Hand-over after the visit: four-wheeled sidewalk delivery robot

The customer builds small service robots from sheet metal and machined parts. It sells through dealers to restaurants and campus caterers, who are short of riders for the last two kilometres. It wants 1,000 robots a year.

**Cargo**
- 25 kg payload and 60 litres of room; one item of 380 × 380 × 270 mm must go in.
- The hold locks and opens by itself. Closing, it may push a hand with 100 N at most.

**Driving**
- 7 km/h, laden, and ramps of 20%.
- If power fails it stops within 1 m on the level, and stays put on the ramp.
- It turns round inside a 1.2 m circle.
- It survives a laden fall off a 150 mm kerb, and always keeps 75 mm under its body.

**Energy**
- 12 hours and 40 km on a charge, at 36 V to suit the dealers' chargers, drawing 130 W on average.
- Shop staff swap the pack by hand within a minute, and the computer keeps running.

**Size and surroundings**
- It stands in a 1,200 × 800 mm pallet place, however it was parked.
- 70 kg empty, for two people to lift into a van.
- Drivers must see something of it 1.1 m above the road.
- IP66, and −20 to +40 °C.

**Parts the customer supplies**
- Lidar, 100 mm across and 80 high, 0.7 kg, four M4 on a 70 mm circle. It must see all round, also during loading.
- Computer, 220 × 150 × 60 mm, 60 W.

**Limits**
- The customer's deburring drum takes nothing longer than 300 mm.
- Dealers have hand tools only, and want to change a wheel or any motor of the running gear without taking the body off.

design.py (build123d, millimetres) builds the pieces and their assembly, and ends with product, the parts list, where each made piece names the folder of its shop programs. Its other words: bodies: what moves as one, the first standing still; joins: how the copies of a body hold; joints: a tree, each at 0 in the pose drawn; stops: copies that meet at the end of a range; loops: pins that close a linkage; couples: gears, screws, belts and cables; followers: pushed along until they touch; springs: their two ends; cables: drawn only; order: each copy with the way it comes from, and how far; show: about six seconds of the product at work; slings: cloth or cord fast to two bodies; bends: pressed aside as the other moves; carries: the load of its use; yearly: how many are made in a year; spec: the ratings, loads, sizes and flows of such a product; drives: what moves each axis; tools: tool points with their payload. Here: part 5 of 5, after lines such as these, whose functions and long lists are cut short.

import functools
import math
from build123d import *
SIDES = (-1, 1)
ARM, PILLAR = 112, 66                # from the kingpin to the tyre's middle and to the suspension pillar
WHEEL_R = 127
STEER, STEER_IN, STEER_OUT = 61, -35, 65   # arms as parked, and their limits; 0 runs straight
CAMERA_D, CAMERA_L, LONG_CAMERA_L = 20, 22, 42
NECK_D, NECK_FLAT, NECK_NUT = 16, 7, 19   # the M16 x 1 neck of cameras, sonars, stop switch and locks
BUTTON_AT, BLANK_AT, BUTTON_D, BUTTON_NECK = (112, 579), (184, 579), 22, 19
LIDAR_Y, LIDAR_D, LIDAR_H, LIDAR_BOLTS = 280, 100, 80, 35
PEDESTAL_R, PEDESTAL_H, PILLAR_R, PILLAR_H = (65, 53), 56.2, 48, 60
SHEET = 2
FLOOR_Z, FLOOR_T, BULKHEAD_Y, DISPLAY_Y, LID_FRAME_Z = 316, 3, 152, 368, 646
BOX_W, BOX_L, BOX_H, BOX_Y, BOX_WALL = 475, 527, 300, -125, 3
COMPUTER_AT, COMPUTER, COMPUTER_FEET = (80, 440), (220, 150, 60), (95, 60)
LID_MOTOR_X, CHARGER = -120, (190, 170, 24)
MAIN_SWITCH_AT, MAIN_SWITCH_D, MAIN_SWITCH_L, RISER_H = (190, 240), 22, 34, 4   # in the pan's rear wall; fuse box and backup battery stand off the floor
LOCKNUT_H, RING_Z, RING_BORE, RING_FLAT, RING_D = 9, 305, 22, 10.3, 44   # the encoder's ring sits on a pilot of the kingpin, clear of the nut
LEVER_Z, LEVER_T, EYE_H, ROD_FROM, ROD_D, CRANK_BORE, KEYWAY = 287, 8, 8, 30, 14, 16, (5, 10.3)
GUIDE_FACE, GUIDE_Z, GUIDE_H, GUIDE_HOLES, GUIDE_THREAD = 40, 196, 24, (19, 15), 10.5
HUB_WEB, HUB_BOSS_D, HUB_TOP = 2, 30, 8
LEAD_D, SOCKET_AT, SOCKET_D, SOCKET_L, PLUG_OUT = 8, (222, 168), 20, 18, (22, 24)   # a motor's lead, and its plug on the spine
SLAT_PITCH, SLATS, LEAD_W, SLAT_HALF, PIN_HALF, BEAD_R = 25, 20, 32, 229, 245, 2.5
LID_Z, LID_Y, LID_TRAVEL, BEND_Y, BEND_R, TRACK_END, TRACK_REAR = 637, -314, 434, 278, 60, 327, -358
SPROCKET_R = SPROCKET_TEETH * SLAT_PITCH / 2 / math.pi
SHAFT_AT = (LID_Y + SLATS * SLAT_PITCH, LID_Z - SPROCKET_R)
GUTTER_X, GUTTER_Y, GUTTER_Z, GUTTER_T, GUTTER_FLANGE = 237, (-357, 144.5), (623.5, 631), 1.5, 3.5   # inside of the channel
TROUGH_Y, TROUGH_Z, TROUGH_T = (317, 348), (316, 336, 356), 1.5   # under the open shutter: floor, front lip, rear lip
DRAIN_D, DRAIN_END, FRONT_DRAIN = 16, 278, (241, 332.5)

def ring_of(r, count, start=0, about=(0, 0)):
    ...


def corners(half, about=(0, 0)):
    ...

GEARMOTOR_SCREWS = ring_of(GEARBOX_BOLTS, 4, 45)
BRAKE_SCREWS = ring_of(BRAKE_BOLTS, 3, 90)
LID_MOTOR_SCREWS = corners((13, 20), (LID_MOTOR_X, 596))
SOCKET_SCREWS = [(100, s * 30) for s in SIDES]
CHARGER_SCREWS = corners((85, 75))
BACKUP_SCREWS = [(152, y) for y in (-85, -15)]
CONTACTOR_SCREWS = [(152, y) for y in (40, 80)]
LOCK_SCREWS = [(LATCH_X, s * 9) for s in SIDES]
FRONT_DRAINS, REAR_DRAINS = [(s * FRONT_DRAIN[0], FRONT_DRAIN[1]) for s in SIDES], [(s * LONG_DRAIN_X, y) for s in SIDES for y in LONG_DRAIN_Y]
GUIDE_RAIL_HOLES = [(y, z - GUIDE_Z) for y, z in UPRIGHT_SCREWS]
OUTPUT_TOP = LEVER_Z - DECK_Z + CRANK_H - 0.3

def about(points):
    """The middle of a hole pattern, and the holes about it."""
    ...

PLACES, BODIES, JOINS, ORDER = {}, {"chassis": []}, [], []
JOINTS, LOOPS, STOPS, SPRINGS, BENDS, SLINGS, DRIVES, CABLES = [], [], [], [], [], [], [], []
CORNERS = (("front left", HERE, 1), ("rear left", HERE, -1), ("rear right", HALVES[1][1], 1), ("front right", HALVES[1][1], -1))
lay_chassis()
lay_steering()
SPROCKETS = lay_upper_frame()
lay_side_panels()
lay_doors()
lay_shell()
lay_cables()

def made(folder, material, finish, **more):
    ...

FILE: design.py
def bought(name, material, finish, grams, threads=None):
    return {"bought": name, "material": material, "finish": finish, "grams": grams, **({"threads": threads} if threads else {})}


def thread(male, d, start, end, pitch=None):
    return {"male": male, "d": d, "pitch": pitch or {3: 0.5, 4: 0.7, 5: 0.8, 6: 1, 8: 1.25}[d], "from": list(start), "to": list(end)}


def tapped(d, points, mouth=0, floor=8, pitch=None):
    return [thread(False, d, (*p, mouth), (*p, floor), pitch) for p in points]


def neck(length, d=NECK_D):
    return [thread(True, d, (0, 0, 0), (0, 0, -length), 1)]


HUB_MOTOR = "frameless outer-rotor motor 136 x 30, 36 V 160 W, 20 poles, 9 Nm at 170 rpm, 1.35 Nm/A, 30 Nm at 24 A"
HUB_BRAKE = "spring-applied twin-disc brake 70 x 18, 10 Nm, 36 V: 24 W for 0.2 s to lift, 1.5 W to hold"
GUIDE = "roller profile rail guide size 15, flanged block 69 long with wipers on a 110 mm rail, chrome plated, 25 kN static, 210 Nm about each axis"
ROD_END = "rod end ISO 12240-4 E, M8 male, PTFE-lined"
STEERING_MOTOR = "brushless servo motor 36 V 150 W 0.95 Nm with planetary gearbox 40:1, taper roller output for 3200 N, Hall sensors and spring brake"
LID_MOTOR = "sealed DC motor 24 V 20 W with worm gearbox 50:1, 2 Nm, encoder and hollow hexagon output"
DOOR_LATCH = "latch actuator: DC motor 24 V 5 W with spur gearbox, 0.36 Nm, 0.6 peak, whose 6 mm cam draws a sprung bolt; lever for a release cable"
LID_MOTOR_THREADS = [thread(False, 4, *[(x - LID_MOTOR_X, BULKHEAD_Y + SHEET - SHAFT_AT[0] + deep, z - SHAFT_AT[1]) for deep in (0, 8)]) for x, z in LID_MOTOR_SCREWS]
ROLLED = STEER * ARM / WHEEL_R   # degrees that a wheel turns while its arm swings from straight to parked


def stance(steer, driven=0):
    """Both cranks at that angle, with each wheel rolling along its arm's arc, after it has driven so many degrees ahead."""
    turn = (steer - STEER) / STEER * ROLLED
    return {"left steering": steer - STEER, "right steering": steer - STEER, **{name + " wheel": round(end * turn + (driven if "left" in name else -driven), 1) for name, _, end in CORNERS}}


product = {
    "name": "Sidewalk delivery robot",
    "yearly": 1000,
    "pieces": {
        "Front cap": made("front_cap", "ASA", "white plastic"),
        "Rear cap": made("rear_cap", "ASA", "white plastic"),
        "Left panel": made("left_panel", "ASA", "white plastic"),
        "Right panel": made("right_panel", "ASA", "white plastic"),
        "Hood": made("hood", "ASA", "white plastic"),
        "Window": made("window", "PC", "#0c0d10 plastic"),
        "Front pod": made("front_pod", "ASA", "white plastic"),
        "Rear pod": made("rear_pod", "ASA", "white plastic"),
        "Stop pod": made("stop_pod", "ASA", "white plastic"),
        "Panel block": made("panel_block", "aluminium 6063-T6", "aluminium"),
        "Cap block": made("cap_block", "aluminium 6063-T6", "aluminium"),
        "Cap bracket": made("cap_bracket", "aluminium 6063-T6", "aluminium"),
        "Pedestal": made("pedestal", "aluminium A356", "#b4b6b0 paint"),
        "Pedestal gasket": made("pedestal_gasket", "rubber EPDM", "black rubber"),
        "Hood plate": made("hood_plate", "aluminium 5052-H32", "aluminium"),
        "Camera holder": made("camera_holder", "aluminium 6063-T6", "black paint"),
        "Flag": made("flag", "PVC", "#ff3562 plastic"),
        "Flag clip": made("flag_clip", "aluminium 6063-T6", "black paint"),
        "Deck": made("deck", "aluminium 5052-H32", "#2c3032 paint"),
        "Spine": made("spine", "aluminium 5052-H32", "#2c3032 paint"),
        "Hatch": made("hatch", "aluminium 5052-H32", "#2c3032 paint"),
        "Hatch gasket": made("hatch_gasket", "rubber EPDM", "black rubber"),
        "Pan": made("pan", "aluminium 5052-H32", "#44494a paint"),
        "Door": made("door", "aluminium 5052-H32", "#44494a paint"),
        "Door rib": made("door_rib", "aluminium 6063-T6", "aluminium"),
        "Door sill": made("door_sill", "aluminium 6063-T6", "aluminium"),
        "Door gasket": made("door_gasket", "foam", "black foam"),
        "Door strip": made("door_strip", "ASA", "white plastic"),
        "Battery wedge": made("battery_wedge", "rubber EPDM", "black rubber"),
        "Nose cover": made("nose_cover", "ASA", "#3a3f41 plastic"),
        "Front rail": made("front_rail", "aluminium 6063-T6", "aluminium"),
        "Rear rail": made("rear_rail", "aluminium 6063-T6", "aluminium"),
        "Left frame": made("left_frame", "aluminium 5052-H32", "aluminium"),
        "Right frame": made("right_frame", "aluminium 5052-H32", "aluminium"),
        "Cargo floor": made("cargo_floor", "aluminium 5052-H32", "aluminium"),
        "Floor post": made("floor_post", "aluminium 6061-T6", "aluminium"),
        "Bulkhead": made("bulkhead", "aluminium 5052-H32", "aluminium"),
        "Lid frame": made("lid_frame", "aluminium 5052-H32", "#222426 paint"),
        "Display panel": made("display_panel", "aluminium 5052-H32", "black paint"),
        "Cargo box": made("cargo_box", "HDPE", "light grey plastic"),
        "Divider": made("divider", "PP", "light grey plastic"),
        "Pivot housing": made("pivot_housing", "aluminium A356", "#2c3032 paint"),
        "Wall plate": made("wall_plate", "aluminium 5052-H32", "aluminium"),
        "Kingpin": made("kingpin", "alloy steel 42CrMo4", "zinc steel"),
        "Kingpin spacer": made("kingpin_spacer", "aluminium 6061-T6", "aluminium"),
        "Lever": made("lever", "structural steel S355", "zinc steel"),
        "Crank": made("crank", "structural steel S355", "zinc steel"),
        "Short rod": made("short_rod", "aluminium 6061-T6", "aluminium"),
        "Long rod": made("long_rod", "aluminium 6061-T6", "aluminium"),
        "Arm": made("arm", "aluminium A356", "#2c3032 paint"),
        "Carrier": made("carrier", "aluminium 6061-T6", "aluminium"),
        "Clamp plate": made("clamp_plate", "structural steel S355", "zinc steel"),
        "Lead bracket": made("lead_bracket", "aluminium 5052-H32", "#2c3032 paint"),
        "Spring": made("spring", "spring steel", "zinc steel"),
        "Pillar cover": made("pillar_cover", "PP", "#303234 plastic"),
        "Tyre": made("tyre", "rubber NR", "black rubber"),
        "Rim": made("rim", "aluminium A356", "black paint"),
        "Side cover": made("side_cover", "aluminium A356", "black paint"),
        "Hub cap": made("hub_cap", "PP", "#2b2b2e plastic"),
        "Axle": made("axle", "alloy steel 42CrMo4", "zinc steel"),
        "Stator hub": made("stator_hub", "aluminium 6061-T6", "aluminium"),
        "Slat": made("slat", "aluminium 6063-T6", "#c3c8d6 paint"),
        "Lead rail": made("lead_rail", "aluminium 6063-T6", "#c3c8d6 paint"),
        "Left track": made("left_track", "acetal (POM)", "black plastic"),
        "Right track": made("right_track", "acetal (POM)", "black plastic"),
        "Track guard": made("track_guard", "acetal (POM)", "black plastic"),
        "Gutter": made("gutter", "ASA", "black plastic"),
        "Drip shield": made("drip_shield", "aluminium 5052-H32", "aluminium"),
        "Trough": made("trough", "aluminium 6063-T6", "aluminium"),
        "Sprocket": made("sprocket", "acetal (POM)", "white plastic"),
        "Lid shaft": made("lid_shaft", "stainless steel 303", "stainless steel"),
        "Hall board": made("hall_board", "FR4", "green"),
        "Drive board": made("drive_board", "FR4", "green"),
        "Power board": made("power_board", "FR4", "green"),
        "Eye board": made("eye_board", "FR4", "black"),
        "Crank stop": made("crank_stop", "aluminium 5052-H32", "aluminium"),
        "Screw M3x8": {"bought": "ISO7380 M3x8"},
        "Screw M4x8": {"bought": "ISO7380 M4x8"},
        "Screw M4x12": {"bought": "ISO7380 M4x12"},
        "Screw M5x10": {"bought": "ISO7380 M5x10"},
        "Screw M5x12": {"bought": "ISO7380 M5x12"},
        "Screw M5x20": {"bought": "ISO4762 M5x20"},
        "Button M5x20": {"bought": "ISO7380 M5x20"},
        "Bolt M4x16": {"bought": "ISO4762 M4x16"},
        "Screw M6x10": {"bought": "ISO7380 M6x10"},
        "Screw M8x22": {"bought": "ISO7380 M8x22"},
        "Bolt M8x20": {"bought": "ISO4762 M8x20"},
        "Nose screw": {"bought": "TAPPING 4.2x13"},
        "Rivet 4x3.5": {"bought": "RIVET 4x3.5", "finish": "dark grey paint"},
        "Rivet 4x4": {"bought": "RIVET 4x4", "finish": "dark grey paint"},
        "Rivet 4x5": {"bought": "RIVET 4x5", "finish": "dark grey paint"},
        "Rivet 4x7": {"bought": "RIVET 4x7", "finish": "dark grey paint"},
        "Standoff": {"bought": "STANDOFF M3x10"},
        "Long standoff": {"bought": "STANDOFF M3x16"},
        "Housing dowel": {"bought": "ISO2338 6x14"},
        "Cross pin": bought("grooved pin with pilot ISO 8739, 8 x 55", "steel", "zinc steel", 21),
        "Cap peg": {"bought": "ISO2338 4x30"},
        "Long peg": {"bought": "ISO2338 4x45"},
        "Stud": {"bought": "STUD M4x10"},
        "Nut M4": {"bought": "ISO4032 M4"},
        "Washer M4": {"bought": "ISO7089 M4"},
        "Thin nut": {"bought": "ISO4035 M8"},
        "Sensor nut": {"bought": "ISO4035 M8x1"},
        "Neck nut": bought("panel nut M16 x 1", "brass", "nickel", 3, tapped(NECK_D, [(0, 0)], 0, 3, 1)),
        "Button nut": bought("panel nut M19 x 1", "brass", "nickel", 3.5, tapped(BUTTON_NECK, [(0, 0)], 0, 3, 1)),
        "Socket nut": bought("panel nut M20 x 1.5", "brass", "nickel", 6, tapped(SOCKET_D, [(0, 0)], 0, 4, 1.5)),
        "Flag nut": {"bought": "ISO7040 M6"},
        "Clinch nut": {"bought": "CLINCH M4"},
        "Wheel bearing inner": {"bought": "BEARING 6203"},
        "Wheel bearing outer": {"bought": "BEARING 6203"},
        "Cover O-ring": {"bought": "ORING 132x2"},
        "Lidar O-ring": {"bought": "ORING 84x2"},
        "Wave spring": bought("wave spring washer 17 x 23, 1.8 free, 100 N at 0.8", "spring steel", "blackened steel", 0.5),
        "Wide washer": bought("washer ISO 7094 M6", "steel", "zinc steel", 5.4),
        "Stator pin": bought("slotted pin ISO 8752, 4 x 6", "spring steel", "blackened steel", 0.4),
        "Sprocket pin": bought("slotted pin ISO 8752, 3 x 16", "stainless spring steel 301", "stainless steel", 0.6),
        "Locknut": bought("locknut KMK 5 with a locking insert, M25 x 1.5", "steel", "zinc steel", 35, tapped(25, [(0, 0)], 0, LOCKNUT_H, 1.5)),
        "Pivot bearing cone": bought("taper roller bearing 32006 X, 30 x 55 x 17", "bearing steel 100Cr6", "steel", 110),
        "Pivot bearing cup": bought("taper roller bearing 32006 X, 30 x 55 x 17", "bearing steel 100Cr6", "steel", 60),
        "Arm seal": bought("shaft seal 35 x 42 x 4", "rubber NBR", "black rubber", 3),
        "Arm ring": bought("ground spacer ring 30 x 35 x 12, graded in steps of 0.02", "stainless steel 303", "stainless steel", 24),
        "Kingpin cap": bought("sealing cap 55", "rubber NBR", "black rubber", 9),
        "Axle seal": bought("shaft seal 17 x 28 x 5", "rubber NBR", "black rubber", 4),
        "Lead elbow": bought("potted angle outlet for an 8 mm lead, stem 10", "TPU", "black rubber", 3),
        "Lead clip": bought("rubber-lined P-clip DIN 3016, 8 x 12", "stainless steel 304", "black rubber", 4),
        "Lead sleeve": bought("cable bush 5.2 x 6.5 x 8.5", "silicone", "black rubber", 0.1),
        "Grommet": bought("grommet for an 8 mm hole", "rubber EPDM", "black rubber", 0.4),
        "Deck plug": bought("blanking plug for an 11 mm hole", "rubber EPDM", "black rubber", 0.7),
        "Short drain": bought("drain tube 16 x 1 with a flared end, 40 long", "PVC", "black plastic", 2.7),
        "Long drain": bought("drain tube 10 x 0.5 with a flared end, 345 long", "PVC", "black plastic", 7),
        "Box drain": bought("push-in drain 16 x 1 with a flange, 44 long", "silicone", "grey rubber", 2.5),
        "Stopper": bought("stopper for a 14 mm drain", "silicone", "grey rubber", 2.3),
        "Drain valve": bought("one-way umbrella drain valve for a 10 mm hole", "silicone", "black rubber", 0.5),
        "Hatch rim": bought("self-adhesive strip 5 x 3", "rubber EPDM", "black rubber", 10),
        "Riser": bought("self-adhesive spacer 4.3 x 16 x 4", "PA6", "black plastic", 0.8),
        "Slat seal": bought("EPDM sponge cord 2.5", "foam", "grey foam", 1),
        "Vent membrane": bought("self-adhesive vent membrane 28 x 8", "polyester", "black plastic", 0.1),
        "Guide block": bought(GUIDE, "bearing steel 100Cr6", "chrome", 200),
        "Guide rail": bought(GUIDE, "bearing steel 100Cr6", "chrome", 174, tapped(5, GUIDE_RAIL_HOLES, GUIDE_H, GUIDE_H - 9)),
        "Stop screw": bought("shoulder screw ISO 7379, 8 x 70, M6", "steel", "zinc steel", 35, [thread(True, 6, (0, 0, 0), (0, 0, -11))]),
        "Spring seat": bought("push-in seat for a 22 mm spring", "PA6", "black plastic", 2.3),
        "Cushion": bought("cellular polyurethane spring 15 x 75 with a peg, 6 N/mm and rising", "foam", "#d8c890 foam", 7),
        "Rubber stop": bought("polyurethane buffer ring 8 x 15 x 7, 95 Shore A", "TPU", "black rubber", 1),
        "Buffer": bought("self-adhesive buffer 20 x 13", "rubber EPDM", "black rubber", 5),
        "Long buffer": bought("self-adhesive buffer 20 x 35", "rubber EPDM", "black rubber", 13),
        "Lid seal": bought("self-adhesive slip-coated lip seal 7 x 5.3, slanted lip 0.6, with vulcanised corners", "rubber EPDM", "black rubber", 28),
        **{name + " seam seal": bought("self-adhesive slip-coated sealing strip 7.4 x 1.8", "rubber EPDM", "white rubber", 6) for name in ("Left", "Right", "Rear")},
        "Hood seal": bought("self-adhesive slip-coated lip strip 14 x 1.5", "rubber EPDM", "white rubber", 20),
        "Slot seal": bought("self-adhesive curved lip profile 17 x 22 x 4, 70 Shore A", "rubber EPDM", "black rubber", 55),
        "Slide bush": bought("flanged spacer 5 x 7 x 2.2, flange 14", "brass", "nickel", 1.6),
        "Rear tape": bought("closed-cell foam tape 10 x 5", "foam", "black foam", 3),
        "Side tape": bought("closed-cell foam tape 10 x 5.5", "foam", "black foam", 3),
        "Hood tape": bought("closed-cell foam tape 10 x 10", "foam", "black foam", 5),
        "Holder seal": bought("closed-cell foam tape 30 x 4, trimmed to the hood's slope", "foam", "black foam", 0.5),
        "Door tape": bought("closed-cell foam tape 8 x 10, wedge section", "foam", "black foam", 3),
        "Door pad": bought("closed-cell foam tape 20 x 10", "foam", "black foam", 0.6),
        "Corner plug": bought("closed-cell foam cube 15", "foam", "black foam", 0.4),
        "Stator": bought(HUB_MOTOR, "electrical steel M270-35A", "copper", 1170),
        "Rotor": bought(HUB_MOTOR, "steel", "steel", 600),
        "Hall latch": bought("Hall latch DRV5013 in TO-92, 3.3 V", "epoxy", "black plastic", 0.1),
        "Brake": bought(HUB_BRAKE, "steel", "blackened steel", 330, tapped(3, BRAKE_SCREWS, HUB_WEB, HUB_WEB + 6)),
        "Brake disc": bought(HUB_BRAKE, "steel", "steel", 45),
        "Motor socket": bought("sealed panel socket, 3 x 25 A and 8 signals", "PA66-GF30", "black plastic", 16, [thread(True, SOCKET_D, (0, 0, 0), (0, 0, -SOCKET_L), 1.5), thread(True, 16, (0, 0, 3), (0, 0, 12), 1)]),
        "Motor plug": bought("sealed angled plug with coupling nut, 3 x 25 A and 8 signals", "PA66-GF30", "black plastic", 20, tapped(16, [(0, 0)], 3, 13, 1)),
        "Steering gearmotor": bought(STEERING_MOTOR, "steel", "black paint", 2150, tapped(5, GEARMOTOR_SCREWS, 0, -10)),
        "Steering output": bought(STEERING_MOTOR, "steel", "steel", 80, tapped(5, [(0, 0)], OUTPUT_TOP, OUTPUT_TOP - 12.5)),
        "Rod end": bought(ROD_END, "steel", "zinc steel", 26, [thread(True, 8, (14, 0, 0), (ROD_FROM + 12, 0, 0))]),
        "Rod end ball": bought(ROD_END, "steel", "chrome", 4),
        "Eye spacer": bought("spacer 8 x 13 x 6", "steel", "zinc steel", 4),
        "Encoder ring": bought("magnet ring of an absolute encoder, 22 x 44 x 4, with a flat in its bore", "ferrite", "dark grey paint", 20),
        "Encoder head": bought("absolute magnetic encoder head, 3.3 V", "PBT-GF30", "black plastic", 15, tapped(3, [(8, s * 7) for s in SIDES], 0, 7)),
        "Lid gearmotor": bought(LID_MOTOR, "aluminium A380", "grey paint", 480, LID_MOTOR_THREADS),
        "Lid output": bought(LID_MOTOR, "steel", "steel", 60),
        "Shut sensor": bought("inductive sensor M8 x 22, 12 V, 4 mm on all metals", "brass", "nickel", 10, [thread(True, 8, (0, 0, 0), (0, 0, 20), 1)]),
        "Open sensor": bought("inductive sensor M8 x 25, 12 V, 4 mm on all metals", "brass", "nickel", 12, [thread(True, 8, (0, 0, 0), (0, 0, -25), 1)]),
        "Battery": bought("lithium-ion battery pack 36 V 48 Ah, 10S9P of 21700 cells, with protection board and thermistor", "PC-ABS V0", "#1f3f66 plastic", 7900),
        "Battery socket": bought("floating battery connector 100 A", "PBT-GF30 V0", "black plastic", 110, tapped(5, about(SOCKET_SCREWS)[1])),
        "Backup battery": bought("backup battery 29 V 2 Ah with protection board, thermistor and a charger for 33 to 42 V, 0.5 A", "PC-ABS V0", "#1f3f66 plastic", 380, tapped(4, about(BACKUP_SCREWS)[1])),
        "Contactor": bought("contactor 100 A with precharge, in a sealed fuse box: 80 A main, six 25 A, two 10 A; coil 24 V", "PBT-GF30 V0", "black plastic", 260, tapped(4, about(CONTACTOR_SCREWS)[1])),
        "Charging receiver": bought("wireless charging receiver 42 V 300 W, with gasket", "PC-ABS V0", "black plastic", 700, tapped(4, CHARGER_SCREWS)),
        "Computer": bought("GPU computer with modem, inertial unit and audio amplifier, 18 to 48 V 60 W, finned, with fan", "aluminium 6063-T6", "black paint", 1500, tapped(4, corners(COMPUTER_FEET))),
        "Rubber mount": bought("anti-vibration mount 15 x 10, M4", "steel", "black rubber", 6, tapped(4, [(0, 0)], 0, 7) + [thread(True, 4, (0, 0, 10), (0, 0, 16))]),
        "Antenna": bought("GNSS and LTE antenna, adhesive", "ABS", "black plastic", 45),
        "Lidar": bought("lidar, 360 degrees, 60 m, 12 V 10 W", "PC", "#0a0a0c plastic", 620, tapped(4, ring_of(LIDAR_BOLTS, 4))),
        "Lidar cap": bought("lidar, 360 degrees, 60 m, 12 V 10 W", "aluminium 6061-T6", "aluminium", 90),
        "Hood pillar": bought("hexagon spacer M6 x 60", "aluminium 6061-T6", "aluminium", 14, tapped(6, [(0, 0)], 0, 14) + [thread(True, 6, (0, 0, PILLAR_H), (0, 0, PILLAR_H + 16))]),
        "Camera": bought("sealed colour camera module 20 mm, neck M16, power over coax", "aluminium 6061-T6", "#0a0a0c plastic", 14, neck(CAMERA_L)),
        "Long camera": bought("sealed colour camera module 20 mm, long neck M16, power over coax", "aluminium 6061-T6", "#0a0a0c plastic", 22, neck(LONG_CAMERA_L)),
        "Camera glass": bought("flanged optical window 24 mm", "glass", "#1c2028 plastic", 3),
        "Sensor glass": bought("flanged light sensor 14 mm, 5 V", "glass", "#1c2028 plastic", 1.5),
        "Sonar": bought("ultrasonic sensor 20 mm, neck M16, 12 V", "PBT-GF30", "black plastic", 12, neck(20)),
        "Speaker": bought("waterproof speaker 56 mm, 5 W, in a sealed frame 70 x 76", "ABS", "black plastic", 65),
        "Marker lamp": bought("LED marker lamp 84 x 8, 12 V 1 W", "PC", "#ff9ac0 plastic", 10),
        "Tail lamp": bought("LED light bar 244 mm, red, 12 V 3 W", "PC", "#e03858 plastic", 25),
        "Lid button": bought("sealed push button 22 mm, neck M19", "PC", "white plastic", 12, neck(20, BUTTON_NECK)),
        "Blank cap": bought("sealed blanking cap 22 mm, neck M19", "PC", "white plastic", 3, neck(9, BUTTON_NECK)),
        "Stop switch": bought("sealed stop switch, neck M16, 24 V 3 A", "PC", "#e4e4e0 plastic", 20, neck(20)),
        "Main switch": bought("sealed two-pole key switch, neck M22, 48 V DC 6 A", "stainless steel 304", "black paint", 45, neck(MAIN_SWITCH_L, MAIN_SWITCH_D)),
        "Switch nut": bought("panel nut M22 x 1", "brass", "nickel", 4, tapped(MAIN_SWITCH_D, [(0, 0)], 0, 3, 1)),
        "Flag foot": bought("sleeved spring foot for a 6 mm mast, stud M6", "steel", "white plastic", 45, [thread(True, 6, (0, 0, 0), (0, 0, -12))]),
        "Flag rod": bought("pultruded glass-fibre rod 6 mm", "glass-fibre", "black plastic", 28),
        "Hinge leaf": bought("piano hinge 200 x 52", "aluminium 6063-T6", "dark grey paint", 30),
        "Hinge flap": bought("piano hinge 200 x 52", "aluminium 6063-T6", "dark grey paint", 24),
        "Door latch": bought(DOOR_LATCH, "steel", "zinc steel", 135, tapped(4, about(LOCK_SCREWS)[1], 0, -7)),
        "Latch bolt": bought(DOOR_LATCH, "steel", "steel", 4),
        "Door strap": bought("door stay of 10 mm webbing with eyelets in its adhesive end tabs", "webbing", "black fabric", 3),
        "Door strike": bought("strike of the electric latch", "steel", "zinc steel", 28),
        "Release lock": bought("sealed key cylinder for a release cable, neck M16", "zinc alloy", "black paint", 25, neck(20)),
    },
    "bodies": BODIES,
    # All screws go in with medium threadlocker, and the seams of spine, pivot housings and pan get a bead of sealer, which isn't drawn
    "joins": JOINS,
    "joints": JOINTS,
    "stops": STOPS,
    "loops": LOOPS,
    "springs": SPRINGS,
    "bends": BENDS,
    "slings": SLINGS,
    "couples": [{"follows": "lid shaft", "drive": "lid", "ratio": math.degrees(1 / SPROCKET_R), "between": [SPROCKETS[0], f"Slat-{SLATS}"]}],
    "followers": [{"joint": f"slat {k}", "between": [f"Slat-{k}", "Left track-1"], "toward": 1} for k in range(1, SLATS + 1)],
    "drives": DRIVES,
    "tools": [{"on": "Cargo box-1", "at": [0, BOX_Y, FLOOR_Z + BOX_H / 2], "payload_kg": 25}],
    "carries": [{"on": ["Cargo box-1"], "newtons": 250}],
    # Supply
    #   36 V, 80 A: battery -> socket -> 16 mm2 a pole -> main fuse -> contactor -> a 25 A fuse and a lead of 2 x 2.5 mm2 for each of the six drive boards
    #   36 V, 5 A:  the contactor's live side, or the backup battery during a swap, each through a pole of the main switch and a diode -> power board; the main feed also charges the backup.
    #               This feed and the charging receiver's have 10 A fuses. With the main switch off the contactor is open and every board is dead
    #   36 V, 3 A:  power board -> computer, which feeds lidar, cameras, light sensor, antenna and speakers
    #   24 V, 3 A:  power board -> door latches, and through the stop switch -> lid bridge, contactor coil and stop line
    #   12 V, 3 A:  power board -> lamps, sonars, end sensors
    #   5 V, 3 A:   power board -> eye board and the safety controller
    # Each wheel motor with its brake and Hall board: its own drive board, by one lead (3 x 1.5 mm2 and eight signals) through the axle and in an arch to a plug on the spine.
    # Each steering motor with its brake and Hall sensors: the middle drive board at its end, which also reads that side's pivot encoder.
    # Lid motor and encoder, end sensors, sonars, lamps, lid button and door latches: the power board.
    # The stop switch and the safety controller's watchdog lie in series with the contactor's coil and with the stop line, which lights an optocoupler on each drive board.
    # When it goes dark, gates beside the controller turn the bridge off and drop the brake at once: 4 x 10 Nm hold 105 kg on 32% and stop it from 8 km/h in 0.8 m.
    # The switch also cuts the lid's supply, and the watchdog its inputs.
    # CAN runs from the power board to the computer, and through the front drive boards to the rear ones; 120 ohms on the power board and in the last plug end it.
    "cables": CABLES,
    "order": ORDER,
    "show": [{"move": stance(0), "seconds": 1.2},
             {"move": stance(0, 360), "seconds": 1.5, "steady": True},
             {"move": {"lid": LID_TRAVEL}, "seconds": 2},
             {"move": {"lid": 0}, "seconds": 1.5},
             {"move": stance(STEER, 360), "seconds": 1}],
    "spec": {"grams": 70000, "volts": 36, "watts": 130, "ip": 66, "run_hours": 12,
             "flows": [{"of": "water", "bar": 0, "in": [*at, top - 3], "out": [*at, DRAIN_END + 3], "bore": clear}   # rain falls down the drains
                       for at, top, clear in ((REAR_DRAINS[0], GUTTER_Z[0], 8), (FRONT_DRAINS[0], TROUGH_Z[0], 12))]},
}
